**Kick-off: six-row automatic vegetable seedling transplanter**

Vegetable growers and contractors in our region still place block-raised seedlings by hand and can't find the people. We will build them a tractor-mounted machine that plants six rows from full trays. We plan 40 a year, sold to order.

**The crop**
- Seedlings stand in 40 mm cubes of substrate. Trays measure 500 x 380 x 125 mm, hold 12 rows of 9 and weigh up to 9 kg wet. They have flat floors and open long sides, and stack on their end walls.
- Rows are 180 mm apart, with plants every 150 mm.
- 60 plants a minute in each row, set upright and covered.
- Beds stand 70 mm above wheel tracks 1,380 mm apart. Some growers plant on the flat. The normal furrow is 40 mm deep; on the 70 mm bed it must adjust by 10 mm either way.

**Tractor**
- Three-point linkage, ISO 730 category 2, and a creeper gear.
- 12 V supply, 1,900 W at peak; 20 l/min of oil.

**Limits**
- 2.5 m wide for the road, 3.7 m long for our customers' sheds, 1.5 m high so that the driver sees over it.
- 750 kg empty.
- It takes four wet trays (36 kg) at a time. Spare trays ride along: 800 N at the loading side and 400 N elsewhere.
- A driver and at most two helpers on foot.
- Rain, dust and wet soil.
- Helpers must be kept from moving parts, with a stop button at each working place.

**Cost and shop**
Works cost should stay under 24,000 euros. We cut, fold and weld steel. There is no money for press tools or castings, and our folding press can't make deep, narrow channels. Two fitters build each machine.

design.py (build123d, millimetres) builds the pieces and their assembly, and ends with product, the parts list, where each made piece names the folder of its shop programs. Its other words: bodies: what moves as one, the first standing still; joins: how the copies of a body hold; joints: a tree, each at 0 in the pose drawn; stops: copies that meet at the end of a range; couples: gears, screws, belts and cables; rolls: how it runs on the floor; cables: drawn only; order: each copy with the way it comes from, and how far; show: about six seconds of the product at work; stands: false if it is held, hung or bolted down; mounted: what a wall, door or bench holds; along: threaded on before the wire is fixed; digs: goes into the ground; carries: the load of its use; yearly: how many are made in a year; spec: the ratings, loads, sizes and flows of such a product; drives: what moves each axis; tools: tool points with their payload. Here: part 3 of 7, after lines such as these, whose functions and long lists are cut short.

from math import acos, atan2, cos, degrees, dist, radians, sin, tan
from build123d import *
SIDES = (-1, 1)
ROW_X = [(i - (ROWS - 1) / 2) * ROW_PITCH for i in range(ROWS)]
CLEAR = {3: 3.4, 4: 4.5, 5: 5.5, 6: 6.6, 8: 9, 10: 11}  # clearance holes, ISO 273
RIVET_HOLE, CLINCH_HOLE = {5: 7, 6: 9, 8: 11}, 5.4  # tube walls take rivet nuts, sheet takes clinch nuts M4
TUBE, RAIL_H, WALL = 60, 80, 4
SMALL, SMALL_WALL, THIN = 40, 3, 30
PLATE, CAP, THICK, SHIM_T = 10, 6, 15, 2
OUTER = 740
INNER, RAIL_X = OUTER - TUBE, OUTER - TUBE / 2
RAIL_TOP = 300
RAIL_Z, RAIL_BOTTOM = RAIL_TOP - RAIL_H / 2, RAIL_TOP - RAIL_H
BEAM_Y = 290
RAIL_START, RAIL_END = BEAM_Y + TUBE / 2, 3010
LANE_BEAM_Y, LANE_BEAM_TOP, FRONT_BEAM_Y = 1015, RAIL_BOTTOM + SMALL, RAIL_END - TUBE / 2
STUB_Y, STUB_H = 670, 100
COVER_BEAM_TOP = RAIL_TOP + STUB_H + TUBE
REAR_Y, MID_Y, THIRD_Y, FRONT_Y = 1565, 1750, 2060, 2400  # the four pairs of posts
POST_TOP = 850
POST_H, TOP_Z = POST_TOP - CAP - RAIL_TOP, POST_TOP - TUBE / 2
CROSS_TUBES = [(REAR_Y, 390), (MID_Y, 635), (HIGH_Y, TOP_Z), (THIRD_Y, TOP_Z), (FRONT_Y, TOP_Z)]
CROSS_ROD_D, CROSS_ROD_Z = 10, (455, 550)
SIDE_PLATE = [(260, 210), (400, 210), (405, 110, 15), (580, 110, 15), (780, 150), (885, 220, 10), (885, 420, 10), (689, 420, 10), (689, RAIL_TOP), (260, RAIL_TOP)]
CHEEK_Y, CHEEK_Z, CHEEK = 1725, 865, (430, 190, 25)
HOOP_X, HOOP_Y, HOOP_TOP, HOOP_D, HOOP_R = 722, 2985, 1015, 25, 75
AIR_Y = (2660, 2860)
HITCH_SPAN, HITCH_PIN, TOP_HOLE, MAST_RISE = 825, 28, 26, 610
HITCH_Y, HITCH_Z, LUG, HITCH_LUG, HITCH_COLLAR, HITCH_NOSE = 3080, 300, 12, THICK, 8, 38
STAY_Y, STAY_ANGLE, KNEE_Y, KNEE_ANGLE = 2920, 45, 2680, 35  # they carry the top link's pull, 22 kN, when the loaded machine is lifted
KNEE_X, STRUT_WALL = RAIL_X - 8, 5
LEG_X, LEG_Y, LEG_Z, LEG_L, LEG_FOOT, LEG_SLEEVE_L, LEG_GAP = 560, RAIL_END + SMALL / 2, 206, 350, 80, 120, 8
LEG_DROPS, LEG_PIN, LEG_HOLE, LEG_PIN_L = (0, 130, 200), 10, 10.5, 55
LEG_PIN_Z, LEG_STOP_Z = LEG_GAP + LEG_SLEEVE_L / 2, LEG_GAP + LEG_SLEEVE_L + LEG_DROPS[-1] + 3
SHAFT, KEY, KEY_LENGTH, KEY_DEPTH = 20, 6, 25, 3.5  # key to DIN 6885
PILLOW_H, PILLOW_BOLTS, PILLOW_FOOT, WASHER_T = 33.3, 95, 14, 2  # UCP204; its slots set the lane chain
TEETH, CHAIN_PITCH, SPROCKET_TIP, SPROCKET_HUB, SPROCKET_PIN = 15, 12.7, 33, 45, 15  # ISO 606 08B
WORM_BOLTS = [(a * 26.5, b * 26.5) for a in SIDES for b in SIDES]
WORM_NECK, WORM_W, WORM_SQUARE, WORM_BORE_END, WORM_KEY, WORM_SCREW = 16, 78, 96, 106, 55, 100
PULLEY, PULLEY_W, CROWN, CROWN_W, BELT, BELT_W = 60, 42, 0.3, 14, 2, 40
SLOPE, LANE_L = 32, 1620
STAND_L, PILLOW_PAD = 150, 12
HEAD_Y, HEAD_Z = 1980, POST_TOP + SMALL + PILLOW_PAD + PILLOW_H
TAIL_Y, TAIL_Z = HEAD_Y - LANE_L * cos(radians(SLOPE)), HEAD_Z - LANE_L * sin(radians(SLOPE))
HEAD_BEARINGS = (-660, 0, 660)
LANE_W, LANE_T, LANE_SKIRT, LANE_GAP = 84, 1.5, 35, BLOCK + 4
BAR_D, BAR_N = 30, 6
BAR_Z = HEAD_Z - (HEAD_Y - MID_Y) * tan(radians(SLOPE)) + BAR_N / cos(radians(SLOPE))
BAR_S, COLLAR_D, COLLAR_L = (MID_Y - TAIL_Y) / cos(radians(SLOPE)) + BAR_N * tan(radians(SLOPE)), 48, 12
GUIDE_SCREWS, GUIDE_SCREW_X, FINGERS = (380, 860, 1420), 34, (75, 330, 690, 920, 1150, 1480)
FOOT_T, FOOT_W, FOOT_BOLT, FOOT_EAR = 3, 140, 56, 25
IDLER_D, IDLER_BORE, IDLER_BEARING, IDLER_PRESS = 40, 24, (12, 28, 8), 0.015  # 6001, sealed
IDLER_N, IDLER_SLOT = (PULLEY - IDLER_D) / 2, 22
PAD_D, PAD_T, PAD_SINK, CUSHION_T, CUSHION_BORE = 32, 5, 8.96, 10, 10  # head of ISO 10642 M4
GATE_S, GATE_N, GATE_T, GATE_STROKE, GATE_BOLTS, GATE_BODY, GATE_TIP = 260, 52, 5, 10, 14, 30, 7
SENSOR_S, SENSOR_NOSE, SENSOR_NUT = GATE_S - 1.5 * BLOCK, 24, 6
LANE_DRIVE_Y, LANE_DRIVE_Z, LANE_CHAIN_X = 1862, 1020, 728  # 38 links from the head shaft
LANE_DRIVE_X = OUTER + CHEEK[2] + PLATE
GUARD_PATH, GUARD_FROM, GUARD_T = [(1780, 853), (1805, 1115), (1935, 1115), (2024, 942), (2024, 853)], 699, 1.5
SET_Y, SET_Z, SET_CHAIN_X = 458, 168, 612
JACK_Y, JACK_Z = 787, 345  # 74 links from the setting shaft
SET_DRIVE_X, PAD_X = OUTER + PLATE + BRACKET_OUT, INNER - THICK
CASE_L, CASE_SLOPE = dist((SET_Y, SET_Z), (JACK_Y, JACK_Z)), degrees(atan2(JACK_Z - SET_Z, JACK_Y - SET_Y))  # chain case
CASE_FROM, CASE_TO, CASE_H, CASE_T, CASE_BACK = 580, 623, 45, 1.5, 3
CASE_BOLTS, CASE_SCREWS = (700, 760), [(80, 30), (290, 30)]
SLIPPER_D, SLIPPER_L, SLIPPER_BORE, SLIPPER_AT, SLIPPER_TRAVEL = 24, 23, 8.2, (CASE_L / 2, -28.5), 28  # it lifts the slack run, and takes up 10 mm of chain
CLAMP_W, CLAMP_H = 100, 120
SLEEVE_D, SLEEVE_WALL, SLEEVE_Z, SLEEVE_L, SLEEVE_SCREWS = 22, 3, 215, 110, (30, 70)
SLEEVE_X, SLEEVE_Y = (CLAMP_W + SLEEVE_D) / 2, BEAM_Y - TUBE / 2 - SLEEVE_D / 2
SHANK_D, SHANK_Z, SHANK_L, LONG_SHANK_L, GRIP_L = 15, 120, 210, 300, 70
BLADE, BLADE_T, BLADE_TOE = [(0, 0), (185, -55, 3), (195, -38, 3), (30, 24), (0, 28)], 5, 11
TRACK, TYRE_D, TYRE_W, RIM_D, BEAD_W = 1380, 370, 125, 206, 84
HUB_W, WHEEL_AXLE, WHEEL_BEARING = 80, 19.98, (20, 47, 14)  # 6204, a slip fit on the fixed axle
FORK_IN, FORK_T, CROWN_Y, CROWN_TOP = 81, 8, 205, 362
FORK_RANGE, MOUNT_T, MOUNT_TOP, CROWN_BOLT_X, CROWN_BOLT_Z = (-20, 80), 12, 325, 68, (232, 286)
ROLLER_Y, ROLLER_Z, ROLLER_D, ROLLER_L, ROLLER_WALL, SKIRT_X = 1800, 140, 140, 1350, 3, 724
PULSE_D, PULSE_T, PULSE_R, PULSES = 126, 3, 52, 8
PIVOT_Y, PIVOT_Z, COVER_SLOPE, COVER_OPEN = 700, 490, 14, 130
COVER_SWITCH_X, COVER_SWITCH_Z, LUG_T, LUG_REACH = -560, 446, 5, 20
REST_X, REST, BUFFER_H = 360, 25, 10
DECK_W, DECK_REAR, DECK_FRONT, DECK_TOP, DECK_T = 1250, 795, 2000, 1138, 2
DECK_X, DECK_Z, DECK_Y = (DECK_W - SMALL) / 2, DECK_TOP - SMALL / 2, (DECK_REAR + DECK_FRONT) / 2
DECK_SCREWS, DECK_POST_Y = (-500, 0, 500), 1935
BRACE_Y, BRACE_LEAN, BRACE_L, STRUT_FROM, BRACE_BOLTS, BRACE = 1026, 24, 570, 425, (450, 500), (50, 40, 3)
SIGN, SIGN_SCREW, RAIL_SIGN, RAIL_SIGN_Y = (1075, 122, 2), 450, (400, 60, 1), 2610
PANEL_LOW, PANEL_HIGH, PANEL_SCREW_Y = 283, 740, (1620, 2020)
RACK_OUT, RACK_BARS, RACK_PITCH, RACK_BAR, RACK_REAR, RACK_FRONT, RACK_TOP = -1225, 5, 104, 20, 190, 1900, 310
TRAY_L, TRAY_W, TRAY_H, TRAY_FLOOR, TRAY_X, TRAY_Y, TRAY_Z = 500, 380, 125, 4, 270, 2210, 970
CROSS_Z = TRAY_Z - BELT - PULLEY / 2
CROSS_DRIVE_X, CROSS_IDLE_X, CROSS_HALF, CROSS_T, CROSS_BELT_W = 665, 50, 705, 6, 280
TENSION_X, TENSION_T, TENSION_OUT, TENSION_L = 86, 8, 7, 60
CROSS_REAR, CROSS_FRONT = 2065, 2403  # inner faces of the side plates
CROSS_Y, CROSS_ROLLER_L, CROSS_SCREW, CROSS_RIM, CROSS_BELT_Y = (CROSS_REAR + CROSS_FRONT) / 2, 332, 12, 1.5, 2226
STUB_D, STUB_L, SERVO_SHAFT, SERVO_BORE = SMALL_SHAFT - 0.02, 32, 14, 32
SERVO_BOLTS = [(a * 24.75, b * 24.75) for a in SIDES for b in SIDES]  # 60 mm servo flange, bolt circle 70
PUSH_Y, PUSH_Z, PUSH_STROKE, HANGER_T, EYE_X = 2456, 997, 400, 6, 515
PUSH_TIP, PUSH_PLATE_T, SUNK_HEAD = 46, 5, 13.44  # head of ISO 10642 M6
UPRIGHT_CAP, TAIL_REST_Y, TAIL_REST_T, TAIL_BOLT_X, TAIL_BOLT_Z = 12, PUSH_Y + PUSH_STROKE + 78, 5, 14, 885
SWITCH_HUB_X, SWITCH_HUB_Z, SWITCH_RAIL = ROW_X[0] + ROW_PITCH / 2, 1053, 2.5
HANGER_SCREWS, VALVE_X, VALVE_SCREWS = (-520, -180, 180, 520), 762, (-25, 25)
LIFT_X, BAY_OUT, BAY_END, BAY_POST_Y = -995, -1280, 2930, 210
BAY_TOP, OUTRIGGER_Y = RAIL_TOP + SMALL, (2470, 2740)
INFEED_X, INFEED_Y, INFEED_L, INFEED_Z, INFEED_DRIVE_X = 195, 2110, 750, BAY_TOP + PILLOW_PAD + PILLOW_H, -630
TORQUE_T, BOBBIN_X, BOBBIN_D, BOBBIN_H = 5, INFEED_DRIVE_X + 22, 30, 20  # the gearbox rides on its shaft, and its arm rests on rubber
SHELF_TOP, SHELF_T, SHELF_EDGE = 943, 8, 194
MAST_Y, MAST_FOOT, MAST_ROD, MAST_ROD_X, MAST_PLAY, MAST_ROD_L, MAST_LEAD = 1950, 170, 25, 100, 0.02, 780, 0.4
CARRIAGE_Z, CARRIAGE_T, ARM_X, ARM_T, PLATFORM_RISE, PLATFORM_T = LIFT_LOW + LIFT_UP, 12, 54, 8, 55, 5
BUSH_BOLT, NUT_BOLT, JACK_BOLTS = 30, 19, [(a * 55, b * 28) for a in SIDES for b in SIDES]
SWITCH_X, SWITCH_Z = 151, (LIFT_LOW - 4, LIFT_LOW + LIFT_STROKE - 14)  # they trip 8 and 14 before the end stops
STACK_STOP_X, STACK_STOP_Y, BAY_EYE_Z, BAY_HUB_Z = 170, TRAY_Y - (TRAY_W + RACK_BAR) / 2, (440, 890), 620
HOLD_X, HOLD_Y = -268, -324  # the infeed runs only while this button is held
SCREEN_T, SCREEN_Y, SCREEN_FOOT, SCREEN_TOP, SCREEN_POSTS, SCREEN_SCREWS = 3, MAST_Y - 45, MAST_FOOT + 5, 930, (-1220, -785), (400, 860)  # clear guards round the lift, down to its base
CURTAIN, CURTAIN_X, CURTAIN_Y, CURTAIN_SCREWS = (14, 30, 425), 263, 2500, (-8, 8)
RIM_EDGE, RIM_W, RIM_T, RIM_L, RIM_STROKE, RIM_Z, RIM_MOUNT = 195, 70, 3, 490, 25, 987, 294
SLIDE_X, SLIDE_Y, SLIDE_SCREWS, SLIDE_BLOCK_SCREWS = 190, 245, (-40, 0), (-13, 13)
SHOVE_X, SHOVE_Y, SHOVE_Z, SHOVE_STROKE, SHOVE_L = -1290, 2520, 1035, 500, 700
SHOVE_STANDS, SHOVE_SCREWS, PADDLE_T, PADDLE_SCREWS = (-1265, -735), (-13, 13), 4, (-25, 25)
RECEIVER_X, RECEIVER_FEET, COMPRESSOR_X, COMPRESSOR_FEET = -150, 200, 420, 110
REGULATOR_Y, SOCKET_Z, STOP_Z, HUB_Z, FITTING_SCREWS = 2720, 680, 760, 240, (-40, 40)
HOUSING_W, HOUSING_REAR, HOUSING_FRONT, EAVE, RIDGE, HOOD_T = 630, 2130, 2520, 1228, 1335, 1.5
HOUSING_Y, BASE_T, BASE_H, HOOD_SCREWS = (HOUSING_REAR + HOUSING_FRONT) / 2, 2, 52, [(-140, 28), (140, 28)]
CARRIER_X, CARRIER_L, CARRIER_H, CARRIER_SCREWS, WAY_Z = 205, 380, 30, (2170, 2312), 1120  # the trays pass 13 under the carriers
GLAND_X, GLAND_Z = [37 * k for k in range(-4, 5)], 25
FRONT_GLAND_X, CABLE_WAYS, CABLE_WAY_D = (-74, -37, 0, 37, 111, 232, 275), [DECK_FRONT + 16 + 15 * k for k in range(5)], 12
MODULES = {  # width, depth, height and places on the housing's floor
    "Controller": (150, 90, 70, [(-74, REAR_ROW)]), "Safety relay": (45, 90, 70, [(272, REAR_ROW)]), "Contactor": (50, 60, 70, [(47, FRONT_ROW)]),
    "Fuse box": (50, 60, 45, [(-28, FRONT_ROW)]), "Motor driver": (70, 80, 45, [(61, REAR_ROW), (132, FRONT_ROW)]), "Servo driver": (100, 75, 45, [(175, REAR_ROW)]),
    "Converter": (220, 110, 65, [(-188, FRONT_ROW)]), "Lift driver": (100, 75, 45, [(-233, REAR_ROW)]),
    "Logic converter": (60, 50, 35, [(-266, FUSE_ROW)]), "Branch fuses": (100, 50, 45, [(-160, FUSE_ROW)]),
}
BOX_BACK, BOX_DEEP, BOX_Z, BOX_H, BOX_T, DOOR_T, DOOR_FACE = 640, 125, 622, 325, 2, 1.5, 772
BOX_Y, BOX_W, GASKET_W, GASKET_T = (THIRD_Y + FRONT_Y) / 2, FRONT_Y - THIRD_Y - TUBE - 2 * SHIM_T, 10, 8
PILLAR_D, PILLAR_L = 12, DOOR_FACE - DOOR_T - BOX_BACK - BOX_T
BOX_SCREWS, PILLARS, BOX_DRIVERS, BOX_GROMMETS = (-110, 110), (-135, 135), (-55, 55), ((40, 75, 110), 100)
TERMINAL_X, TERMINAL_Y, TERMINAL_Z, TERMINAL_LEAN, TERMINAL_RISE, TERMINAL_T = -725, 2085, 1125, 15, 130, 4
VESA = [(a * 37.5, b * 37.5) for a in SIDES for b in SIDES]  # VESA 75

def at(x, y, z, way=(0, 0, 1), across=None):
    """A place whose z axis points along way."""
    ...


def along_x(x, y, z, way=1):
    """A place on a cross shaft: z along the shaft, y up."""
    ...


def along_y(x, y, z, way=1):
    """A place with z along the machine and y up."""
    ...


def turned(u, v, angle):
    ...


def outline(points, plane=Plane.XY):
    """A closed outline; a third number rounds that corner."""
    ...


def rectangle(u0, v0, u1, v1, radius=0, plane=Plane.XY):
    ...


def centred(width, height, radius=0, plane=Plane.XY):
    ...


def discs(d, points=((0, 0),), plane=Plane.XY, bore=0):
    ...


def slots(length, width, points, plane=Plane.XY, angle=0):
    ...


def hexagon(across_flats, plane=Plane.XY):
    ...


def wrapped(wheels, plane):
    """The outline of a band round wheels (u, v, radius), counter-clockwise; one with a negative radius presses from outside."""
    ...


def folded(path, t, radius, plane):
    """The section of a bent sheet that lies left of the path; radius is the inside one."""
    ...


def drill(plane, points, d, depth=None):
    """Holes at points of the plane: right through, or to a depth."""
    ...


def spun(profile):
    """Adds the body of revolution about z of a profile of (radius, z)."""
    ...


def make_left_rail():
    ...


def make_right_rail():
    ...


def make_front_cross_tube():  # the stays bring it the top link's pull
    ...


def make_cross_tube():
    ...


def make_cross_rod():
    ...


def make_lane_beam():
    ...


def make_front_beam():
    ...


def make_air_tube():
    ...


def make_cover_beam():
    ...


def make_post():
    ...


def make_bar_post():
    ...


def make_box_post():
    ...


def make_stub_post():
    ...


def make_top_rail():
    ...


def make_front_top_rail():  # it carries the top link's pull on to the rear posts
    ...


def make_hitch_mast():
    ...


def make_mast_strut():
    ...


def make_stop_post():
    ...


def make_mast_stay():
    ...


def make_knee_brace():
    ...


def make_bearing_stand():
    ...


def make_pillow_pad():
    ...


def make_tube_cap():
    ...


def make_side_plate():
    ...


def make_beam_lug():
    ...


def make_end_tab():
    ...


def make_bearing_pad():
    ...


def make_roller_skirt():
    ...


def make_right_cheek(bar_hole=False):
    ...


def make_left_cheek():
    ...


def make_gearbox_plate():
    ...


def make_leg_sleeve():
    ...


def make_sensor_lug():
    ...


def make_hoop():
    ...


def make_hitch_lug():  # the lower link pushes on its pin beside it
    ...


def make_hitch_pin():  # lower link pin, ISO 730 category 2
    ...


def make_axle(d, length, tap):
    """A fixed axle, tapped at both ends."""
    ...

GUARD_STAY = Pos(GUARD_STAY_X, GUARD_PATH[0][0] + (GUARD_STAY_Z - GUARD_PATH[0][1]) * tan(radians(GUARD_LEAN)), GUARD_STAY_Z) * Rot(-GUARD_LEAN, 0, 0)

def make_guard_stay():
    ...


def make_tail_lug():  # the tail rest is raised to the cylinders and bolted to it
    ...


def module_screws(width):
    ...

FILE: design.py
def make_door_pillar():
    return make_axle(PILLAR_D, PILLAR_L, 5)


TERMINAL_TOP = turned(0, TERMINAL_RISE, -TERMINAL_LEAN)


def make_terminal_bracket():
    back, (y, z) = DECK_FRONT - TERMINAL_Y, TERMINAL_TOP
    with BuildPart() as bracket:
        extrude(folded([(back, 0), (0, 0), (y, z), (y + 90, z)], TERMINAL_T, TERMINAL_T, Plane.YZ), amount=65, both=True)
        extrude(outline([(65, back), (175, back), (175, back + 25, 5), (65, back + 60)]), amount=TERMINAL_T)
        drill(Plane((0, y / 2, z / 2), x_dir=(1, 0, 0), z_dir=(0, *turned(-1, 0, -TERMINAL_LEAN))), VESA, CLEAR[4], 2 * TERMINAL_T)
        drill(Plane.XY.offset(z), [(0, y + 55)], CLEAR[8], 2 * TERMINAL_T)
    return bracket.part


# ---------------------------------------------------------------- bought parts

FLATS = {5: 8, 6: 10, 8: 13, 10: 16, 12: 18, 16: 24, 22: 32}


def make_hex_bolt(d, length):  # ISO 4017
    with BuildPart() as bolt:
        extrude(hexagon(FLATS[d]), amount={5: 3.5, 6: 4, 8: 5.3, 10: 6.4}[d])
        extrude(discs(d), amount=-length)
    return bolt.part


def make_cap_screw(d, length):  # ISO 4762
    head, key = {4: (7, 3), 5: (8.5, 4), 6: (10, 5), 8: (13, 6), 10: (16, 8)}[d]
    with BuildPart() as screw:
        spun([(0, -length), (d / 2, -length), (d / 2, 0), (head / 2, 0), (head / 2, d), (0, d)])
        extrude(hexagon(key, Plane.XY.offset(d)), amount=-0.55 * d, mode=Mode.SUBTRACT)
    return screw.part


def make_button_screw(d, length):  # ISO 7380
    head, key = {3: (5.7, 2), 4: (7.6, 2.5), 5: (9.5, 3), 6: (10.5, 4)}[d]
    with BuildPart() as screw:
        spun([(0, -length), (d / 2, -length), (d / 2, 0), (head / 2, 0), (head / 2, 0.15 * d), (0.4 * d, 0.55 * d), (0, 0.55 * d)])
        extrude(hexagon(key, Plane.XY.offset(0.55 * d)), amount=-0.35 * d, mode=Mode.SUBTRACT)
    return screw.part


def make_sunk_screw(d, length):  # ISO 10642
    head, key = {4: (PAD_SINK, 2.5), 6: (SUNK_HEAD, 4)}[d]
    with BuildPart() as screw:
        spun([(0, -length), (d / 2, -length), (d / 2, (d - head) / 2), (head / 2, 0), (0, 0)])
        extrude(hexagon(key), amount=-0.4 * d, mode=Mode.SUBTRACT)
    return screw.part


def make_set_screw(d, length):  # ISO 4026
    with BuildPart() as screw:
        extrude(discs(d), amount=-length)
        extrude(hexagon(d / 2), amount=-0.4 * d, mode=Mode.SUBTRACT)
    return screw.part


def make_nut(d, height):  # ISO 4032, ISO 4035
    with BuildPart() as nut:
        extrude(hexagon(FLATS[d]), amount=height)
        drill(Plane.XY, [(0, 0)], d)
    return nut.part


def make_lock_nut():  # ISO 7040 M8
    with BuildPart() as nut:
        add(make_nut(8, 6.8))
        extrude(discs(12, bore=8), amount=9.2)
    return nut.part


RIVET_LENGTH = {5: 12, 6: 14, 8: 16}


def make_rivet_nut(d, wall):  # as set; its thin countersunk head is left out
    r, end = RIVET_HOLE[d] / 2, -RIVET_LENGTH[d]
    return make_spun([(d / 2 + 0.2, 0), (r, 0), (r, -wall), (r + 1, -wall), (r + 1, -wall - 1), (r, -wall - 1), (r, end), (d / 2, end), (d / 2, -wall - 1), (d / 2 + 0.2, -wall - 1)])


def make_clinch_nut():
    return make_spun([(2, -0.9), (CLINCH_HOLE / 2, -0.9), (CLINCH_HOLE / 2, 0), (3.95, 0), (3.95, 2), (2, 2)])


def make_key():
    with BuildPart() as key:
        extrude(slots(KEY_LENGTH, KEY, [(0, 0)], Plane.XZ.offset(KEY_DEPTH - SHAFT / 2), 90), amount=-KEY)
    return key.part


def make_spun(profile):
    with BuildPart() as body:
        spun(profile)
    return body.part


def make_grip():
    r = (SHANK_D - 0.6) / 2  # stretched over the shank
    return make_spun([(r, -GRIP_L), (r + 3, -GRIP_L), (r + 5, -20), (r + 5, 8, 6), (0, 8), (0, 0), (r, 0)])


def make_buffer():
    return make_spun([(0, -12), (3, -12), (3, 0), (12.5, 0), (12.5, BUFFER_H, 1), (0, BUFFER_H)])


def make_bobbin():
    r = BOBBIN_D / 2
    return make_spun([(0, -15), (4, -15), (4, 0), (r, 0), (r, BOBBIN_H), (4, BOBBIN_H), (4, BOBBIN_H - 9), (0, BOBBIN_H - 9)])


def make_leg_pin():  # its sprung balls are left out
    r = LEG_PIN / 2
    return make_spun([(0, -LEG_PIN_L), (r - 1, -LEG_PIN_L), (r, 1 - LEG_PIN_L), (r, 0), (8, 0), (8, 16), (13, 18), (13, 26, 3), (0, 26)])


def make_door_gasket():
    with BuildPart() as gasket:
        extrude(centred(BOX_W, BOX_H, 2), amount=GASKET_T)
        extrude(centred(BOX_W - 2 * GASKET_W, BOX_H - 2 * GASKET_W), amount=GASKET_T, mode=Mode.SUBTRACT)
    return gasket.part


def make_gland():
    with BuildPart() as gland:
        spun([(0, -8), (8, -8), (8, 5.5), (10.6, 5.5), (10.6, 20), (7.6, 25), (0, 25)])
        extrude(hexagon(19), amount=3.5)
        drill(Plane.XY, [(0, 0)], 10)
    return gland.part


def make_grommet():
    return make_spun([(7, -3), (13, -3), (13, 0), (10, 0), (10, BOX_T), (13, BOX_T), (13, BOX_T + 3), (7, BOX_T + 3)])


def make_cable_bush():
    r = CABLE_WAY_D / 2
    return make_spun([(4.8, -2), (r + 1, -2), (r + 1, 0), (r, 0), (r, SMALL), (r + 0.5, SMALL), (r, SMALL + 2), (4.8, SMALL + 2)])


def make_tube_plug():
    r = BAR_D / 2
    return make_spun([(0, -12), (r - 2.6, -12), (r - 2.6, 0), (r, 0), (r, 2), (0, 3)])


def make_tyre(blocks):
    r, half, seat, bead = TYRE_D / 2, TYRE_W / 2, RIM_D / 2, BEAD_W / 2
    lands = [(-54, -30), (-26, -2), (2, 26), (30, 54)] if blocks else [(z, z + 11) for z in range(-51, 45, 13)]
    crown = lambda z: r - (z / 17) ** 2
    with BuildPart() as tyre:
        spun([(seat, -bead), (seat + 11, -bead), (seat + 30, -half, 30), (r - 12, -half, 14), (r - 5, 0, 300), (r - 12, half, 14), (seat + 30, half, 30), (seat + 11, bead), (seat, bead)])
        for row, (z0, z1) in enumerate(lands):
            land = outline([(r - 24, z0), (crown(z0), z0), (crown(z1), z1), (r - 24, z1)], Plane.XZ)
            if blocks:
                lug = revolve(land, Axis.Z, 10, mode=Mode.PRIVATE)
                with PolarLocations(0, 30, start_angle=6 * row):
                    add(lug)
            else:
                revolve(land, Axis.Z)
    return tyre.part


def make_rim():
    (_, seat, width), r, bead, hub = WHEEL_BEARING, RIM_D / 2, BEAD_W / 2, HUB_W / 2
    seat -= 0.015  # the bearings are pressed in
    half = [(seat / 2 - 3, hub - width), (seat / 2, hub - width), (seat / 2, hub), (29, hub), (29, 14), (55, 3), (r - 3, 3), (r - 3, bead + 3), (r + 10, bead + 3), (r + 10, bead), (r, bead)]
    return make_spun(half + [(u, -z) for u, z in half[::-1]])


def make_insert(bore, outside, start, end, screw):
    """The turning ring of an insert bearing, with the hole for its set screw."""
    with BuildPart() as ring:
        extrude(discs(outside, plane=Plane.XY.offset(start), bore=bore), amount=end - start)
        drill(Plane.XZ.offset(-outside / 2), [(0, screw)], 6 if bore == SHAFT else 4, outside / 2)
    return ring.part


def make_pillow_block():
    with BuildPart() as block:
        extrude(rectangle(-63.5, -PILLOW_H, 63.5, PILLOW_FOOT - PILLOW_H, 0), amount=19, both=True)
        extrude(outline([(-36, -PILLOW_H), (36, -PILLOW_H), (30, 32, 28), (-30, 32, 28)]), amount=10, both=True)
        drill(Plane.XY, [(0, 0)], 29.7)
        extrude(slots(19, 13, [(s * PILLOW_BOLTS / 2, 0) for s in SIDES], Plane.XZ), amount=PILLOW_H, mode=Mode.SUBTRACT)
    return block.part


def make_flange_bearing(bolts, bolt, foot, boss, height, bore):
    with BuildPart() as housing:
        extrude(slots(bolts + 2.3 * bolt, 2.3 * bolt, [(0, 0)]), amount=foot)
        extrude(discs(boss), amount=height)
        drill(Plane.XY, [(0, 0)], bore)
        drill(Plane.XY, [(s * bolts / 2, 0) for s in SIDES], {6: 7, 10: 12}[bolt])
    return housing.part


def keyway():
    return rectangle(-KEY / 2, 0, KEY / 2, SHAFT / 2 + 2.8)


def make_sprocket(keyed):
    with BuildPart() as sprocket:
        extrude(discs(2 * SPROCKET_TIP), amount=3.6, both=True)
        drill(Plane.XY, [turned(CHAIN_PITCH / 2 / sin(radians(180 / TEETH)), 0, 360 / TEETH * k) for k in range(TEETH)], 9)
        extrude(discs(SPROCKET_HUB), amount=24)
        drill(Plane.XY, [(0, 0)], SHAFT)
        if keyed:
            extrude(keyway(), amount=24, both=True, mode=Mode.SUBTRACT)
            drill(Plane.YZ.offset(SPROCKET_HUB / 2), [(0, SPROCKET_PIN)], 6, SPROCKET_HUB / 2)
        else:
            drill(Plane.YZ, [(0, SPROCKET_PIN)], 6)
    return sprocket.part


def make_belt(length, width, idler=IDLER_D):
    """An endless belt round an idler and a pulley on y = length; its upper run is level."""
    with BuildPart() as belt:
        for t, mode in ((BELT, Mode.ADD), (0, Mode.SUBTRACT)):
            extrude(wrapped([(0, (PULLEY - idler) / 2, idler / 2 + t), (length, 0, PULLEY / 2 + t)], Plane.YZ), amount=width / 2, both=True, mode=mode)
    return belt.part


def make_chain(length, slippers=()):  # links and rollers
    back = SPROCKET_TIP + 3.5
    with BuildPart() as chain:
        for r, half, mode in ((back, 8.5, Mode.ADD), (SPROCKET_TIP, 3.9, Mode.SUBTRACT), (SPROCKET_HUB / 2 + 2, 8.5, Mode.SUBTRACT)):
            extrude(wrapped([(0, 0, r), *[(u, w, r - back - SLIPPER_D / 2) for u, w in slippers], (length, 0, r)], Plane.YZ), amount=half, both=True, mode=mode)
    return chain.part


def make_worm_case():  # the worm's offset from the output is left out
    """Hollow-shaft worm gearbox, size 40: the output runs along z, the motor stands on its +y or -y side."""
    with BuildPart() as case:
        extrude(discs(88), amount=WORM_NECK)
        extrude(centred(WORM_SQUARE, WORM_SQUARE, 8, Plane.XY.offset(WORM_NECK)), amount=WORM_W)
        extrude(discs(76, plane=Plane.XY.offset(WORM_NECK + WORM_W), bore=50), amount=-4, mode=Mode.SUBTRACT)
        drill(Plane.XY, [(0, 0)], 30.1)
        drill(Plane.XY, WORM_BOLTS, 6, 14)
        drill(Plane.XY.offset(WORM_NECK + WORM_W), [turned(44, 0, 45 + 90 * k) for k in range(4)], 8, 4)  # heads of the cover's screws
    return case.part


def make_hollow_shaft():
    with BuildPart() as shaft:
        extrude(discs(30, plane=Plane.XY.offset(1), bore=SHAFT), amount=WORM_BORE_END - 1)
        extrude(keyway(), amount=WORM_BORE_END, mode=Mode.SUBTRACT)
        drill(Plane.YZ.offset(15), [(0, WORM_SCREW)], 5, 15)
    return shaft.part


def make_motor(size, length):
    """A square motor that stands on z = 0, fluted at the corners."""
    with BuildPart() as motor:
        extrude(centred(size, size, 5), amount=length)
        extrude(discs(size / 4, [(a * size / 2, b * size / 2) for a in SIDES for b in SIDES], Plane.XY.offset(10)), amount=length - 10, mode=Mode.SUBTRACT)
    return motor.part


def make_motor_cap(size, length):
    with BuildPart() as cap:
        extrude(centred(size, size, 10), amount=length)
        chamfer(cap.edges().group_by(Axis.Z)[-1], 3)
    return cap.part


def make_cross_servo():
    """Planetary reducer and servo; the shaft points to -z."""
    with BuildPart() as servo:
        extrude(centred(62, 62, 4), amount=8)
        extrude(discs(50), amount=-3)
        extrude(discs(56), amount=82)
        extrude(centred(60, 60, 12, Plane.XY.offset(82)), amount=115)
        drill(Plane.XY, [(0, 0)], 14.1, 25)
        drill(Plane.XY, SERVO_BOLTS, CLEAR[5], 8)
        extrude(discs(13, SERVO_BOLTS, Plane.XY.offset(82)), amount=115, mode=Mode.SUBTRACT)
    return servo.part


def make_servo_shaft():
    with BuildPart() as shaft:
        extrude(discs(SERVO_SHAFT, plane=Plane.XY.offset(24)), amount=-56)
        extrude(rectangle(-7, 6, 7, 7, plane=Plane.XY.offset(-8)), amount=-24, mode=Mode.SUBTRACT)
    return shaft.part


def make_idler_spindle():
    half = (CROSS_FRONT - CROSS_REAR) / 2
    return make_spun([(0, 20 - half), (4, 20 - half), (4, -half), (7.5, -half), (7.5, half), (4, half), (4, half - 20), (0, half - 20)])


def make_barrel(bore, stroke, body, nose, nose_length, rod, rail=0):
    """Round cylinder to ISO 6432, with the same spigot at both ends; its mounting face is on z = 0 and its rod toward +z. The switch's rail lies at the angle given."""
    r, back, floor = bore / 2, -stroke - body, -stroke - 40
    with BuildPart() as barrel:
        spun([(0, back - nose_length), (nose / 2, back - nose_length), (nose / 2, back), (r + 3, back), (r + 3, floor), (r + 1, floor), (r + 1, -20), (r + 3, -20), (r + 3, 0), (nose / 2, 0), (nose / 2, nose_length),
              (rod / 2 + 0.05, nose_length), (rod / 2 + 0.05, -20), (r, -20), (r, floor), (0, floor)])
        extrude(rectangle(r + 0.2, -3, r + SWITCH_RAIL, 3, 0, Plane.XY.rotated((0, 0, rail)).offset(floor)), amount=stroke + 20)
    return barrel.part


def make_cylinder_switch(bore=0):
    """A magnetic switch that lies along z; on a round barrel it sits on the rail."""
    with BuildPart() as switch:
        extrude(rectangle(bore / 2 + SWITCH_RAIL if bore else 0, -4, bore / 2 + 9, 4, 1), amount=15, both=True)
    return switch.part


def make_light_curtain():
    """It hangs from z = 0."""
    with BuildPart() as stick:
        extrude(centred(*CURTAIN[:2], 2), amount=-CURTAIN[2])
        drill(Plane.XY, [(0, y) for y in CURTAIN_SCREWS], 4, 14)
    return stick.part


def make_piston_rod(bore, stroke, rod, tip, tap=0):
    r, back = bore / 2 - 0.05, -stroke - 40
    end = [(tap / 2, tip), (tap / 2, tip - 16), (0, tip - 16)] if tap else [(0, tip)]
    return make_spun([(0, back), (r, back), (r, back + 20), (rod / 2, back + 20), (rod / 2, tip), *end])


def make_gate_cylinder():
    with BuildPart() as body:
        extrude(centred(38, 29, 3), amount=-GATE_BODY)
        extrude(discs(16, plane=Plane.XY.offset(-8)), amount=-8 - GATE_STROKE, mode=Mode.SUBTRACT)
        drill(Plane.XY, [(0, 0)], 8.1, 8)
        drill(Plane.XY, [(s * GATE_BOLTS, 0) for s in SIDES], CLEAR[4])
    return body.part


def make_gate_rod():
    back = -16 - GATE_STROKE
    return make_spun([(0, back), (7.95, back), (7.95, back + 8), (4, back + 8), (4, GATE_TIP), (2, GATE_TIP), (2, GATE_TIP - 8), (0, GATE_TIP - 8)])


def make_barrel_sensor():
    """M12 sensor that looks along +z; two nuts set its gap."""
    return make_spun([(0, -32), (3, -32), (3, -24), (6, -24), (6, SENSOR_NOSE), (0, SENSOR_NOSE)])


def make_rodless_body():
    with BuildPart() as body:
        extrude(centred(40, 40, 3, Plane.YZ), amount=SHOVE_L)
        for x in (0, SHOVE_L - 50):
            extrude(rectangle(x, -20, x + 50, 20, 0, Plane.XY.offset(15)), amount=17)
        extrude(discs(25, plane=Plane.YZ.offset(50)), amount=SHOVE_L - 100, mode=Mode.SUBTRACT)
        extrude(rectangle(50, -3, SHOVE_L - 50, 3), amount=20, mode=Mode.SUBTRACT)
        drill(Plane.XZ.offset(-20), [(x - SHOVE_X, z) for x in SHOVE_STANDS for z in SHOVE_SCREWS], 6, 10)
    return body.part


def make_rodless_carriage():
    with BuildPart() as carriage:
        extrude(discs(24.9, plane=Plane.YZ), amount=50, both=True)
        extrude(centred(100, 5.9), amount=21)
        extrude(centred(100, 40, 0, Plane.XY.offset(20.1)), amount=14.9)
        drill(Plane.XY.offset(35), [(x, 0) for x in PADDLE_SCREWS], 5, 10)
    return carriage.part


def rail_section(play=0):
    half = [(7.5 + play, 0), (7.5 + play, 6 - play), (6 + play, 8), (7.5 + play, 10 - play), (7.5 + play, 12.5 + play)]
    return outline(half + [(-u, v) for u, v in half[::-1]], Plane.XZ)


def make_slide_rail():
    with BuildPart() as rail:
        extrude(rail_section(), amount=50, both=True)
        drill(Plane.XY, [(0, y) for y in SLIDE_SCREWS], CLEAR[4])
        drill(Plane.XY.offset(12.5), [(0, y) for y in SLIDE_SCREWS], 7.5, 5.3)
    return rail.part


def make_slide_block():
    with BuildPart() as block:
        extrude(rectangle(-17, 4.5, 17, 24, 0, Plane.XZ), amount=20, both=True)
        extrude(rail_section(0.05), amount=20, both=True, mode=Mode.SUBTRACT)
        drill(Plane.XY.offset(24), [(x, 0) for x in SLIDE_BLOCK_SCREWS], 4, 7)
    return block.part


def make_ball_bush():
    with BuildPart() as bush:
        extrude(discs(45), amount=-165)
        extrude(slots(74, 45, [(0, 0)], angle=90), amount=-8)
        drill(Plane.XY, [(0, 0)], MAST_ROD + 0.04)
        drill(Plane.XY, [(0, s * BUSH_BOLT) for s in SIDES], CLEAR[6])
    return bush.part


def make_jack():
    """Ball screw jack with its servo, flange 60, toward +y."""
    with BuildPart() as jack:
        extrude(centred(130, 76, 5), amount=10)
        extrude(centred(80, 76, 8), amount=68)
        extrude(discs(56, [(0, 45)], Plane.XZ), amount=-70)
        extrude(rectangle(-30, 15, 30, 75, 8, Plane.XZ.offset(-70)), amount=-135)
        drill(Plane.XY.offset(68), [(0, 0)], 16.1, 48)
        drill(Plane.XY, JACK_BOLTS, CLEAR[8])
    return jack.part


def make_lift_nut():
    with BuildPart() as nut:
        extrude(discs(28), amount=-50)
        extrude(discs(48), amount=-10)
        drill(Plane.XY, [(0, 0)], 16.1)
        drill(Plane.XY, [(s * NUT_BOLT, 0) for s in SIDES], CLEAR[5])
    return nut.part


def make_tray():
    """Flat floor, open at the long sides; the end walls carry the next tray of the stack."""
    with BuildPart() as tray:
        extrude(centred(TRAY_L, TRAY_W, 8), amount=TRAY_FLOOR)
        for s in SIDES:
            wall = Plane.YZ.offset(s * (TRAY_L / 2 - 5))
            extrude(rectangle(35 - TRAY_W / 2, 0, TRAY_W / 2 - 35, TRAY_H, 0, wall), amount=5, both=True)
            extrude(slots(110, 30, [(0, TRAY_H - 35)], wall), amount=5, both=True, mode=Mode.SUBTRACT)
    return tray.part


def air_feet(feet):
    return [(a * feet, b * (AIR_Y[1] - AIR_Y[0]) / 2) for a in SIDES for b in SIDES]


def make_receiver():
    with BuildPart() as tank:
        revolve(outline([(-310, 115), (310, 115), (310, 203, 60), (-310, 203, 60)], Plane.XZ), Axis((0, 0, 115), (1, 0, 0)))
        for s in SIDES:
            extrude(rectangle(s * RECEIVER_FEET - 20, -120, s * RECEIVER_FEET + 20, 120), amount=5)
            extrude(rectangle(s * RECEIVER_FEET - 20, -45, s * RECEIVER_FEET + 20, 45), amount=50)
        extrude(discs(24, [(x, 0) for x in (-120, 0, 120)], Plane.XY.offset(190)), amount=40)  # outlet, relief valve, inlet with pilot valve
        drill(Plane.XY, air_feet(RECEIVER_FEET), CLEAR[8], 6)
    return tank.part


def make_compressor():
    with BuildPart() as pump:
        extrude(centred(2 * COMPRESSOR_FEET + 40, 240, 10), amount=5)
        extrude(centred(140, 80, 5), amount=40)
        extrude(discs(120, [(0, 85)], Plane.YZ), amount=150, both=True)
        for s in SIDES:
            for z in range(130, 200, 14):
                extrude(discs(84, [(s * 100, 0)], Plane.XY.offset(z)), amount=6)
            extrude(discs(64, [(s * 100, 0)], Plane.XY.offset(100)), amount=115)
        extrude(centred(70, 70, 8, Plane(along_x(150, 0, 85))), amount=70)  # hydraulic motor
        extrude(discs(28, [(x, 0) for x in (168, 202)], Plane.XY.offset(120)), amount=55)  # couplers ISO 7241 A for the tractor's hoses
        drill(Plane.XY, air_feet(COMPRESSOR_FEET), CLEAR[8], 6)
    return pump.part


def make_fitting(width, height, depth, round_top=0):
    """A small unit on a flange with two screws, its back on z = 0."""
    with BuildPart() as unit:
        extrude(centred(width, 2 * FITTING_SCREWS[1] + 16, 4), amount=4)
        extrude(centred(width, height, 6), amount=depth)
        if round_top:
            extrude(discs(round_top, plane=Plane.XY.offset(depth)), amount=18)
        drill(Plane.XY, [(0, y) for y in FITTING_SCREWS], CLEAR[5])
    return unit.part


def make_regulator():
    with BuildPart() as unit:
        add(make_fitting(50, 50, 75, 40))
        extrude(discs(40, [(0, 50)], Plane.YZ), amount=-120)  # filter bowl
        extrude(discs(30, [(0, 50)], Plane.YZ), amount=65)  # knob
    return unit.part


def make_valve_terminal():
    with BuildPart() as terminal:
        extrude(rectangle(-45, -25, 45, 98, 3), amount=18)
        for k in range(7):
            extrude(rectangle(-42 + 12.2 * k, 12, -31 + 12.2 * k, 92, 1), amount=52)
        drill(Plane.XY, [(x, 0) for x in VALVE_SCREWS], CLEAR[5])
    return terminal.part


def make_module(name):
    """An electrical unit on a mounting flange, with a terminal strip at the front and at the rear."""
    width, depth, height, _ = MODULES[name]
    with BuildPart() as module:
        extrude(centred(width + 24, depth / 2, 3), amount=2)
        extrude(centred(width, depth, 3), amount=height)
        for s in SIDES:
            extrude(rectangle(-width, s * depth / 2 - 14, width, s * depth / 2 + 14, 0, Plane.XY.offset(height)), amount=-12, mode=Mode.SUBTRACT)
            drill(Plane.XY.offset(height - 12), [(x, s * (depth / 2 - 7)) for x in range(12 - width // 2, width // 2 - 8, 20)], 4.5, 4)
        drill(Plane.XY, module_screws(width), CLEAR[4])
    return module.part


def make_terminal():
    with BuildPart() as terminal:
        extrude(centred(210, 112, 14), amount=38)
        extrude(centred(110, 76, 3, Plane.XY.offset(38)), amount=-3, mode=Mode.SUBTRACT)  # screen
        extrude(outline([(-58, 50), (58, 50), (45, 80, 18), (-45, 80, 18)], Plane.XY.offset(18)), amount=16)  # handle
        extrude(slots(76, 14, [(0, 64)]), amount=38, mode=Mode.SUBTRACT)
        drill(Plane.XY, VESA, 4, 9)
    return terminal.part


def make_antenna():
    return make_spun([(0, 12), (4, 12), (4, 0), (55, 0), (55, 14), (36, 22), (30, 52, 20), (0, 52)])


# ---------------------------------------------------------------- places

UP, DOWN, LEFT, RIGHT, REAR, FRONT = (0, 0, 1), (0, 0, -1), (-1, 0, 0), (1, 0, 0), (0, -1, 0), (0, 1, 0)
LANES = [Pos(x, TAIL_Y, TAIL_Z) * Rot(SLOPE, 0, 0) for x in ROW_X]
INFEEDS = [Pos(LIFT_X + s * INFEED_X, INFEED_Y, INFEED_Z) for s in SIDES]
INFEED_HEAD = INFEED_Y + INFEED_L
GATES = [lane * at(LANE_W / 2 + GATE_T, GATE_S, GATE_N, LEFT, FRONT) for lane in LANES]
SENSORS = [lane * at(LANE_W / 2 + GATE_T, SENSOR_S, GATE_N, LEFT, FRONT) for lane in LANES]
PULLEYS = [*[along_x(x, HEAD_Y, HEAD_Z) for x in ROW_X], *[along_x(LIFT_X + s * INFEED_X, INFEED_HEAD, INFEED_Z) for s in SIDES]]
SPOOLS = [along_x(x, SET_Y, SET_Z) for x in ROW_X]
PILLOWS = [*[along_x(x, HEAD_Y, HEAD_Z) for x in HEAD_BEARINGS], *[along_x(x, INFEED_HEAD, INFEED_Z) for x in (BAY_OUT + SMALL / 2, -RAIL_X)]]
FLANGES = [*[along_x(s * PAD_X, SET_Y, SET_Z, -s) for s in SIDES], along_x(PAD_X, JACK_Y, JACK_Z, -1), *[along_x(s * SKIRT_X, ROLLER_Y, ROLLER_Z, -s) for s in SIDES]]
WORMS = [along_x(LANE_DRIVE_X, LANE_DRIVE_Y, LANE_DRIVE_Z), along_x(SET_DRIVE_X, JACK_Y, JACK_Z), along_x(INFEED_DRIVE_X, INFEED_HEAD, INFEED_Z)]
MOTORS = [worm * at(0, s * WORM_SQUARE / 2, WORM_NECK + WORM_W / 2, (0, s, 0), RIGHT) for worm, s in zip(WORMS, (-1, 1, 1))]
DRIVERS = [along_x(LANE_CHAIN_X, LANE_DRIVE_Y, LANE_DRIVE_Z, -1), along_x(SET_CHAIN_X, JACK_Y, JACK_Z, -1)]
DRIVEN = [along_x(LANE_CHAIN_X, HEAD_Y, HEAD_Z, -1), along_x(SET_CHAIN_X, SET_Y, SET_Z, -1)]
BRACKET = along_x(OUTER + PLATE, JACK_Y, JACK_Z)
SHANKS = [Pos(x + s * SLEEVE_X, SLEEVE_Y + 0.5, SHANK_Z) * Rot(0, 0, -90 - s * BLADE_TOE) for x in ROW_X for s in SIDES]
WHEELS = [along_x(s * TRACK / 2, 0, TYRE_D / 2) for s in SIDES]
JAWS = [Pos(s * TRACK / 2, 0, 0) * Rot(0, 90 - 90 * s, 0) for s in SIDES]
CROWN_SEATS = [along_y(s * TRACK / 2 + b * CROWN_BOLT_X, CROWN_Y, z, -1) for s in SIDES for b in SIDES for z in CROWN_BOLT_Z]
LEGS = [Pos(s * LEG_X, LEG_Y, LEG_Z) for s in SIDES]
LEG_PINS = [leg * along_x(s * SMALL / 2, 0, LEG_PIN_Z, s) for s, leg in zip(SIDES, LEGS)]
HOOKS = [Pos(x, BEAM_Y - TUBE / 2 - PLATE, RAIL_Z + CLAMP_H / 2) for x in ROW_X]
IDLERS = [place * along_x(0, 0, IDLER_N) for place in LANES + INFEEDS]
IDLER_SEATS = [idler * Pos(0, 0, z) for idler in IDLERS for z in (-PULLEY_W / 2, PULLEY_W / 2 - IDLER_BEARING[2])]
COVER = Pos(0, PIVOT_Y, PIVOT_Z) * Rot(COVER_SLOPE, 0, 0)
BRACES = [Pos(s * DECK_X, BRACE_Y, RAIL_TOP) * Rot(-BRACE_LEAN, 0, 0) for s in SIDES]
DECK_LUGS = [along_x(s * DECK_W / 2, DECK_POST_Y, DECK_Z, s) for s in SIDES]
DECK_JOINTS = [  # the faces under the head and under the nut of each bolt that holds the deck
    pair for s, lug, brace in zip(SIDES, DECK_LUGS, BRACES)
    for pair in ((lug * Pos(0, 0, SHIM_T + CAP), lug * at(0, 0, -SMALL, DOWN)), *[[brace * along_x(b * BRACE[0] / 2, 0, z, b) for b in (-s, s)] for z in BRACE_BOLTS])]

PUSHERS = [along_y(x, PUSH_Y, PUSH_Z, -1) for x in ROW_X]
EYES = [along_y(s * EYE_X, PUSH_Y, PUSH_Z, -1) for s in SIDES]
SERVOS = [along_y(s * CROSS_DRIVE_X, CROSS_FRONT + CROSS_T, CROSS_Z) for s in SIDES]
ROLLERS = [along_y(s * CROSS_DRIVE_X, CROSS_FRONT - 2, CROSS_Z, -1) for s in SIDES]
SMALL_BEARINGS = [along_y(s * CROSS_DRIVE_X, CROSS_REAR - CROSS_T, CROSS_Z, -1) for s in SIDES]
SPINDLES = [along_y(s * CROSS_IDLE_X, CROSS_Y, CROSS_Z) for s in SIDES]
TENSIONERS = [at(s * TENSION_X, y + way * TENSION_OUT, CROSS_Z, (s, 0, 0), (0, way, 0)) for s in SIDES for y, way in ((CROSS_REAR, 1), (CROSS_FRONT, -1))]
RIMS = [Pos(LIFT_X, TRAY_Y, 0) * Rot(0, 0, a) for a in (0, 180)]
RIM_CYLINDERS = [rim * along_y(0, -RIM_MOUNT, RIM_Z) for rim in RIMS]
SLIDES = [rim * Pos(s * SLIDE_X, -SLIDE_Y, SHELF_TOP) for rim in RIMS for s in SIDES]
MAST, CARRIAGE = Pos(LIFT_X, MAST_Y, 0), Pos(LIFT_X, MAST_Y, CARRIAGE_Z)
TRAYS = [Pos(x, TRAY_Y, TRAY_Z) for x in (TRAY_X, LIFT_X)]
SWITCHES = [MAST * along_x(SWITCH_X + 5, 0, z, -1) for z in SWITCH_Z]
SENSOR_LUGS = [at(COVER_SWITCH_X, STUB_Y - TUBE / 2 - LUG_REACH, COVER_SWITCH_Z, UP, REAR),
               *[at(LIFT_X + STACK_STOP_X + RACK_BAR / 2 + LUG_REACH, STACK_STOP_Y - 7, z, FRONT, RIGHT) for z in BAY_EYE_Z]]
COVER_SWITCH, BAY_EYES = SENSOR_LUGS[0] * Pos(0, 0, 14), [lug * Pos(0, 0, -10) for lug in SENSOR_LUGS[1:]]
PULSE_SEAT = along_x(-SKIRT_X - PLATE, ROLLER_Y, ROLLER_Z + PULSE_R)
PULSE_SENSOR = PULSE_SEAT * Pos(0, 0, SENSOR_NOSE - SENSOR_NUT)
CURTAINS = [Pos(LIFT_X + s * CURTAIN_X, CURTAIN_Y, SHELF_TOP - SHELF_T) for s in SIDES]
ROW_SWITCHES = [place * Pos(0, 0, -PUSH_STROKE - 20) for place in PUSHERS]
RIM_SWITCHES = [place * Pos(0, 0, -RIM_STROKE / 2 - 30) * Rot(0, 0, 90) for place in RIM_CYLINDERS]
SHOVE = Pos(SHOVE_X + 100, SHOVE_Y, SHOVE_Z)
TRAY_SWITCHES = [SHOVE * at(x, 20, 0, RIGHT, FRONT) for x in (0, SHOVE_STROKE)]
AIR_MIDDLE = sum(AIR_Y) / 2
STOPS = [along_y(0, RAIL_END, STOP_Z), along_y(RAIL_X, FRONT_Y + TUBE / 2, STOP_Z), at(LIFT_X - 190, TRAY_Y - 345, SHELF_TOP, UP, FRONT), along_x(-OUTER, STUB_Y, RAIL_TOP + STUB_H / 2, -1)]
REGULATOR, SOCKET = at(TUBE / 2, REGULATOR_Y, TOP_Z, RIGHT, UP), along_x(-TUBE / 2, FRONT_BEAM_Y, SOCKET_Z, -1)
HUBS = [at(0, LANE_BEAM_Y - TUBE / 2, HUB_Z, REAR, UP), MAST * along_x(SWITCH_X + 5, 0, BAY_HUB_Z), at(SWITCH_HUB_X, PUSH_Y, SWITCH_HUB_Z, FRONT, UP)]
HOLD = Pos(LIFT_X + HOLD_X, TRAY_Y + HOLD_Y, SHELF_TOP)
FITTINGS = [*STOPS, REGULATOR, SOCKET, *HUBS, HOLD]
HOUSING, BOX = Pos(0, HOUSING_Y, DECK_TOP), along_x(BOX_BACK, BOX_Y, BOX_Z)
GLANDS = [along_y(x, HOUSING_REAR + HOOD_T, DECK_TOP + GLAND_Z, -1) for x in GLAND_X] + [along_y(x, HOUSING_FRONT - HOOD_T, DECK_TOP + GLAND_Z) for x in FRONT_GLAND_X]
UNITS = {name: [HOUSING * Pos(x, y, BASE_T) for x, y in places] for name, (_, _, _, places) in MODULES.items()}
UNITS["Servo driver"] += [BOX * Pos(0, y, BOX_T) for y in BOX_DRIVERS]
TERMINAL_FOOT = Pos(TERMINAL_X, TERMINAL_Y, TERMINAL_Z)
TERMINAL = TERMINAL_FOOT * at(0, TERMINAL_TOP[0] / 2, TERMINAL_TOP[1] / 2, (0, *turned(-1, 0, -TERMINAL_LEAN)), RIGHT)
ANTENNA = TERMINAL_FOOT * Pos(0, TERMINAL_TOP[0] + 55, TERMINAL_TOP[1])
POSTS = [(-RAIL_X, REAR_Y), (RAIL_X, REAR_Y), (-RAIL_X, THIRD_Y), (-RAIL_X, FRONT_Y), (-RAIL_X, MID_Y), (RAIL_X, MID_Y), (RAIL_X, THIRD_Y), (RAIL_X, FRONT_Y), (0, FRONT_BEAM_Y)]
CASE = Pos(0, SET_Y, SET_Z) * Rot(CASE_SLOPE, 0, 0)
SLIPPER = CASE * along_x(CASE_TO, *SLIPPER_AT, -1)
COLLARS = [lane * along_x(-LANE_W / 2, BAR_S, BAR_N, -1) for lane in LANES]
SLEEVE_SEATS = [along_y(x + s * SLEEVE_X, SLEEVE_Y - SLEEVE_D / 2, SLEEVE_Z + z, -1) for x in ROW_X for s in SIDES for z in SLEEVE_SCREWS]
PILLOW_SEATS = [place * at(s * PILLOW_BOLTS / 2, PILLOW_FOOT - PILLOW_H, 0, FRONT, UP) for place in PILLOWS for s in SIDES]

# Faces that take a rivet nut or a clinch nut; z points out of the tube, or the way that the screw's head lies
FOOT_SEATS = [Pos(x + s * FOOT_BOLT, LANE_BEAM_Y, LANE_BEAM_TOP) for x in ROW_X for s in SIDES]
AIR_SEATS = [Pos(x + u, AIR_MIDDLE + v, RAIL_TOP) for x, feet in ((RECEIVER_X, RECEIVER_FEET), (COMPRESSOR_X, COMPRESSOR_FEET)) for u, v in air_feet(feet)]
BOBBIN_SEAT = Pos(BOBBIN_X, AIR_Y[0], RAIL_TOP)
BAR_SEATS = [along_y(s * RAIL_X, MID_Y - TUBE / 2, BAR_Z, -1) for s in SIDES]
BOX_SEATS = [BOX * at(s * (BOX_W / 2 + SHIM_T), y, RAIL_X - BOX_BACK, (-s, 0, 0), DOWN) for s in SIDES for y in BOX_SCREWS]
CASE_SEATS = [at(RAIL_X, y, RAIL_BOTTOM, DOWN) for y in CASE_BOLTS]
FITTING_SEATS = [place * Pos(0, y) for place in FITTINGS for y in FITTING_SCREWS]
PANEL_SEATS = [along_x(OUTER, y, z) for y, z in (*[(y, PANEL_LOW) for y in PANEL_SCREW_Y], (MID_Y, PANEL_HIGH), (THIRD_Y, PANEL_HIGH))]
DECK_SEATS = [Pos(s * DECK_X, DECK_Y + y, DECK_TOP) for s in SIDES for y in DECK_SCREWS]
SIGN_SEATS = [along_y(s * SIGN_SCREW, DECK_REAR, DECK_Z, -1) for s in SIDES]
CARRIER_SEATS = [Pos(s * CARRIER_X, y, DECK_TOP) for s in SIDES for y in CARRIER_SCREWS]
GUIDE_SEATS = [lane * Pos(s * GUIDE_SCREW_X, y, PULLEY / 2) for lane in LANES for s in SIDES for y in GUIDE_SCREWS]
HOOD_SEATS = [HOUSING * along_x(s * (HOUSING_W / 2 - HOOD_T), y, z, s) for s in SIDES for y, z in HOOD_SCREWS]
MODULE_SEATS = [place * Pos(x, y) for name in MODULES for place in UNITS[name] for x, y in module_screws(MODULES[name][0])]
LID_SEATS = [CASE * along_x(CASE_FROM - CASE_T, u, w, -1) for u, w in CASE_SCREWS]
BAY_X, BAY_Y = BAY_OUT + THIN / 2, [TRAY_Y + s * BAY_POST_Y for s in SIDES]
SCREEN_SEATS = [*[along_x(BAY_OUT, y, z, -1) for y in BAY_Y for z in SCREEN_SCREWS], *[along_y(x, SCREEN_Y, z, -1) for x in SCREEN_POSTS for z in SCREEN_SCREWS]]


def copies(piece, places):
    return [place * piece for place in places]


def over(places, z):
    return [place * Pos(0, 0, z) for place in places]


def behind(places, t):
    """The far face of a sheet t thick."""
    return [place * at(0, 0, -t, DOWN) for place in places]


def chain_between(a, b, slippers=()):
    (x, y0, z0), (_, y1, z1) = a.position, b.position
    return Pos(x, y0, z0) * Rot(degrees(atan2(z1 - z0, y1 - y0)), 0, 0) * make_chain(dist((y0, z0), (y1, z1)), slippers)


if __name__ == "__main__":
    sensor, thin_nut, clinch_nut, motor_cap = make_barrel_sensor(), make_nut(12, SENSOR_NUT), make_clinch_nut(), make_motor_cap(76, 30)
    stop_button = make_spun([(0, 0), (11, 0), (11, 14), (20, 14), (20, 26, 8), (0, 26)])
    assembly = Compound(children=[
        Pos(-RAIL_X, RAIL_START, RAIL_Z) * make_left_rail(),  # Left rail-1
        Pos(RAIL_X, RAIL_START, RAIL_Z) * make_right_rail(),  # Right rail-1
        Pos(0, LANE_BEAM_Y, LANE_BEAM_TOP - SMALL / 2) * make_lane_beam(),  # Lane beam-1
        Pos(0, FRONT_BEAM_Y, RAIL_Z) * make_front_beam(),  # Front beam-1
        *copies(make_air_tube(), [Pos(0, y, RAIL_TOP - SMALL / 2) for y in AIR_Y]),  # Air tube
        *copies(make_post(), [Pos(x, y, RAIL_TOP) for x, y in POSTS[:4]]),  # Post
        *copies(make_bar_post(), [Pos(x, y, RAIL_TOP) for x, y in POSTS[4:6]]),  # Bar post
        Pos(*POSTS[6], RAIL_TOP) * make_box_post(),  # Box post-1
        Pos(*POSTS[7], RAIL_TOP) * make_stop_post(),  # Stop post-1
        Pos(*POSTS[8], RAIL_TOP) * make_hitch_mast(),  # Hitch mast-1
        *copies(make_cross_tube(), [Pos(0, y, z) for y, z in CROSS_TUBES[:-1]]),  # Cross tube
        Pos(0, *CROSS_TUBES[-1]) * make_front_cross_tube(),  # Front cross tube-1
        *copies(make_top_rail(), [along_y(s * RAIL_X, MID_Y + TUBE / 2, TOP_Z) for s in SIDES]),  # Top rail
        *copies(make_front_top_rail(), [along_y(s * RAIL_X, THIRD_Y + TUBE / 2, TOP_Z) for s in SIDES]),  # Front top rail
        *copies(make_cross_rod(), [along_x(-INNER, MID_Y, z) for z in CROSS_ROD_Z]),  # Cross rod
        along_y(0, FRONT_Y + TUBE / 2, TOP_Z) * make_mast_strut(),  # Mast strut-1
        *copies(make_mast_stay(), [at(s * TUBE / 2, STAY_Y, TOP_Z, (s, -1, 0), (0, 0, -s)) for s in SIDES]),  # Mast stay
        *copies(make_knee_brace(), [Pos(s * KNEE_X, KNEE_Y, RAIL_TOP) * Rot(KNEE_ANGLE, 0, 0) for s in SIDES]),  # Knee brace
        Pos(0, TAIL_REST_Y + TAIL_REST_T, 0) * make_tail_lug(),  # Tail lug-1
        *copies(make_stub_post(), [Pos(s * RAIL_X, STUB_Y, RAIL_TOP) for s in SIDES]),  # Stub post
        Pos(0, STUB_Y, COVER_BEAM_TOP - TUBE / 2) * make_cover_beam(),  # Cover beam-1
        *copies(make_tube_cap(), [*[Pos(x, y, POST_TOP - CAP) for x, y in POSTS], *[along_x(s * (OUTER - CAP), STUB_Y, COVER_BEAM_TOP - TUBE / 2, s) for s in SIDES]]),  # Tube cap
        Pos(OUTER, 0, 0) * make_side_plate(),  # Side plate-1
        Pos(-OUTER - PLATE, BEAM_Y, RAIL_Z) * make_beam_lug(),  # Beam lug-1
        Pos(OUTER, SIDE_PLATE[0][0], RAIL_TOP) * make_end_tab(),  # End tab-1
        *copies(make_bearing_pad(), [place * turn for place, turn in zip(FLANGES, (Rot(180, 0, 0), Rot(180, 0, 0), Rot(0, 180, 0)))]),  # Bearing pad
        *copies(make_roller_skirt(), [Pos(s * (SKIRT_X + PLATE / 2), ROLLER_Y, ROLLER_Z) for s in SIDES]),  # Roller skirt
        along_x(-OUTER - CHEEK[2], CHEEK_Y, CHEEK_Z) * make_left_cheek(),  # Left cheek-1
        along_x(OUTER + CHEEK[2], CHEEK_Y, CHEEK_Z, -1) * make_right_cheek(),  # Right cheek-1
        WORMS[0] * Pos(0, 0, -PLATE) * make_gearbox_plate(),  # Gearbox plate-1
        GUARD_STAY * Pos(0, GUARD_T, 0) * make_guard_stay(),  # Guard stay-1
        *copies(make_sensor_lug(), SENSOR_LUGS),  # Sensor lug
        *copies(make_leg_sleeve(), over(LEGS, LEG_GAP)),  # Leg sleeve
        *copies(make_bearing_stand(), [*[along_y(x, HEAD_Y - STAND_L / 2, POST_TOP + SMALL / 2) for x in HEAD_BEARINGS], along_y(-RAIL_X, INFEED_HEAD - STAND_L / 2, BAY_TOP - SMALL / 2)]),  # Bearing stand
        *copies(make_pillow_pad(), [place * at(0, -PILLOW_H, 0, FRONT, RIGHT) for place in PILLOWS]),  # Pillow pad
        Pos(0, HOOP_Y, RAIL_TOP) * make_hoop(),  # Hoop-1
        *copies(make_hitch_lug(), [Pos(s * (HITCH_SPAN / 2 - HITCH_COLLAR - HITCH_LUG / 2), HITCH_Y, HITCH_Z) for s in SIDES]),  # Hitch lug
        *copies(make_hitch_pin(), [along_x(s * HITCH_SPAN / 2, HITCH_Y, HITCH_Z, s) for s in SIDES]),  # Hitch pin
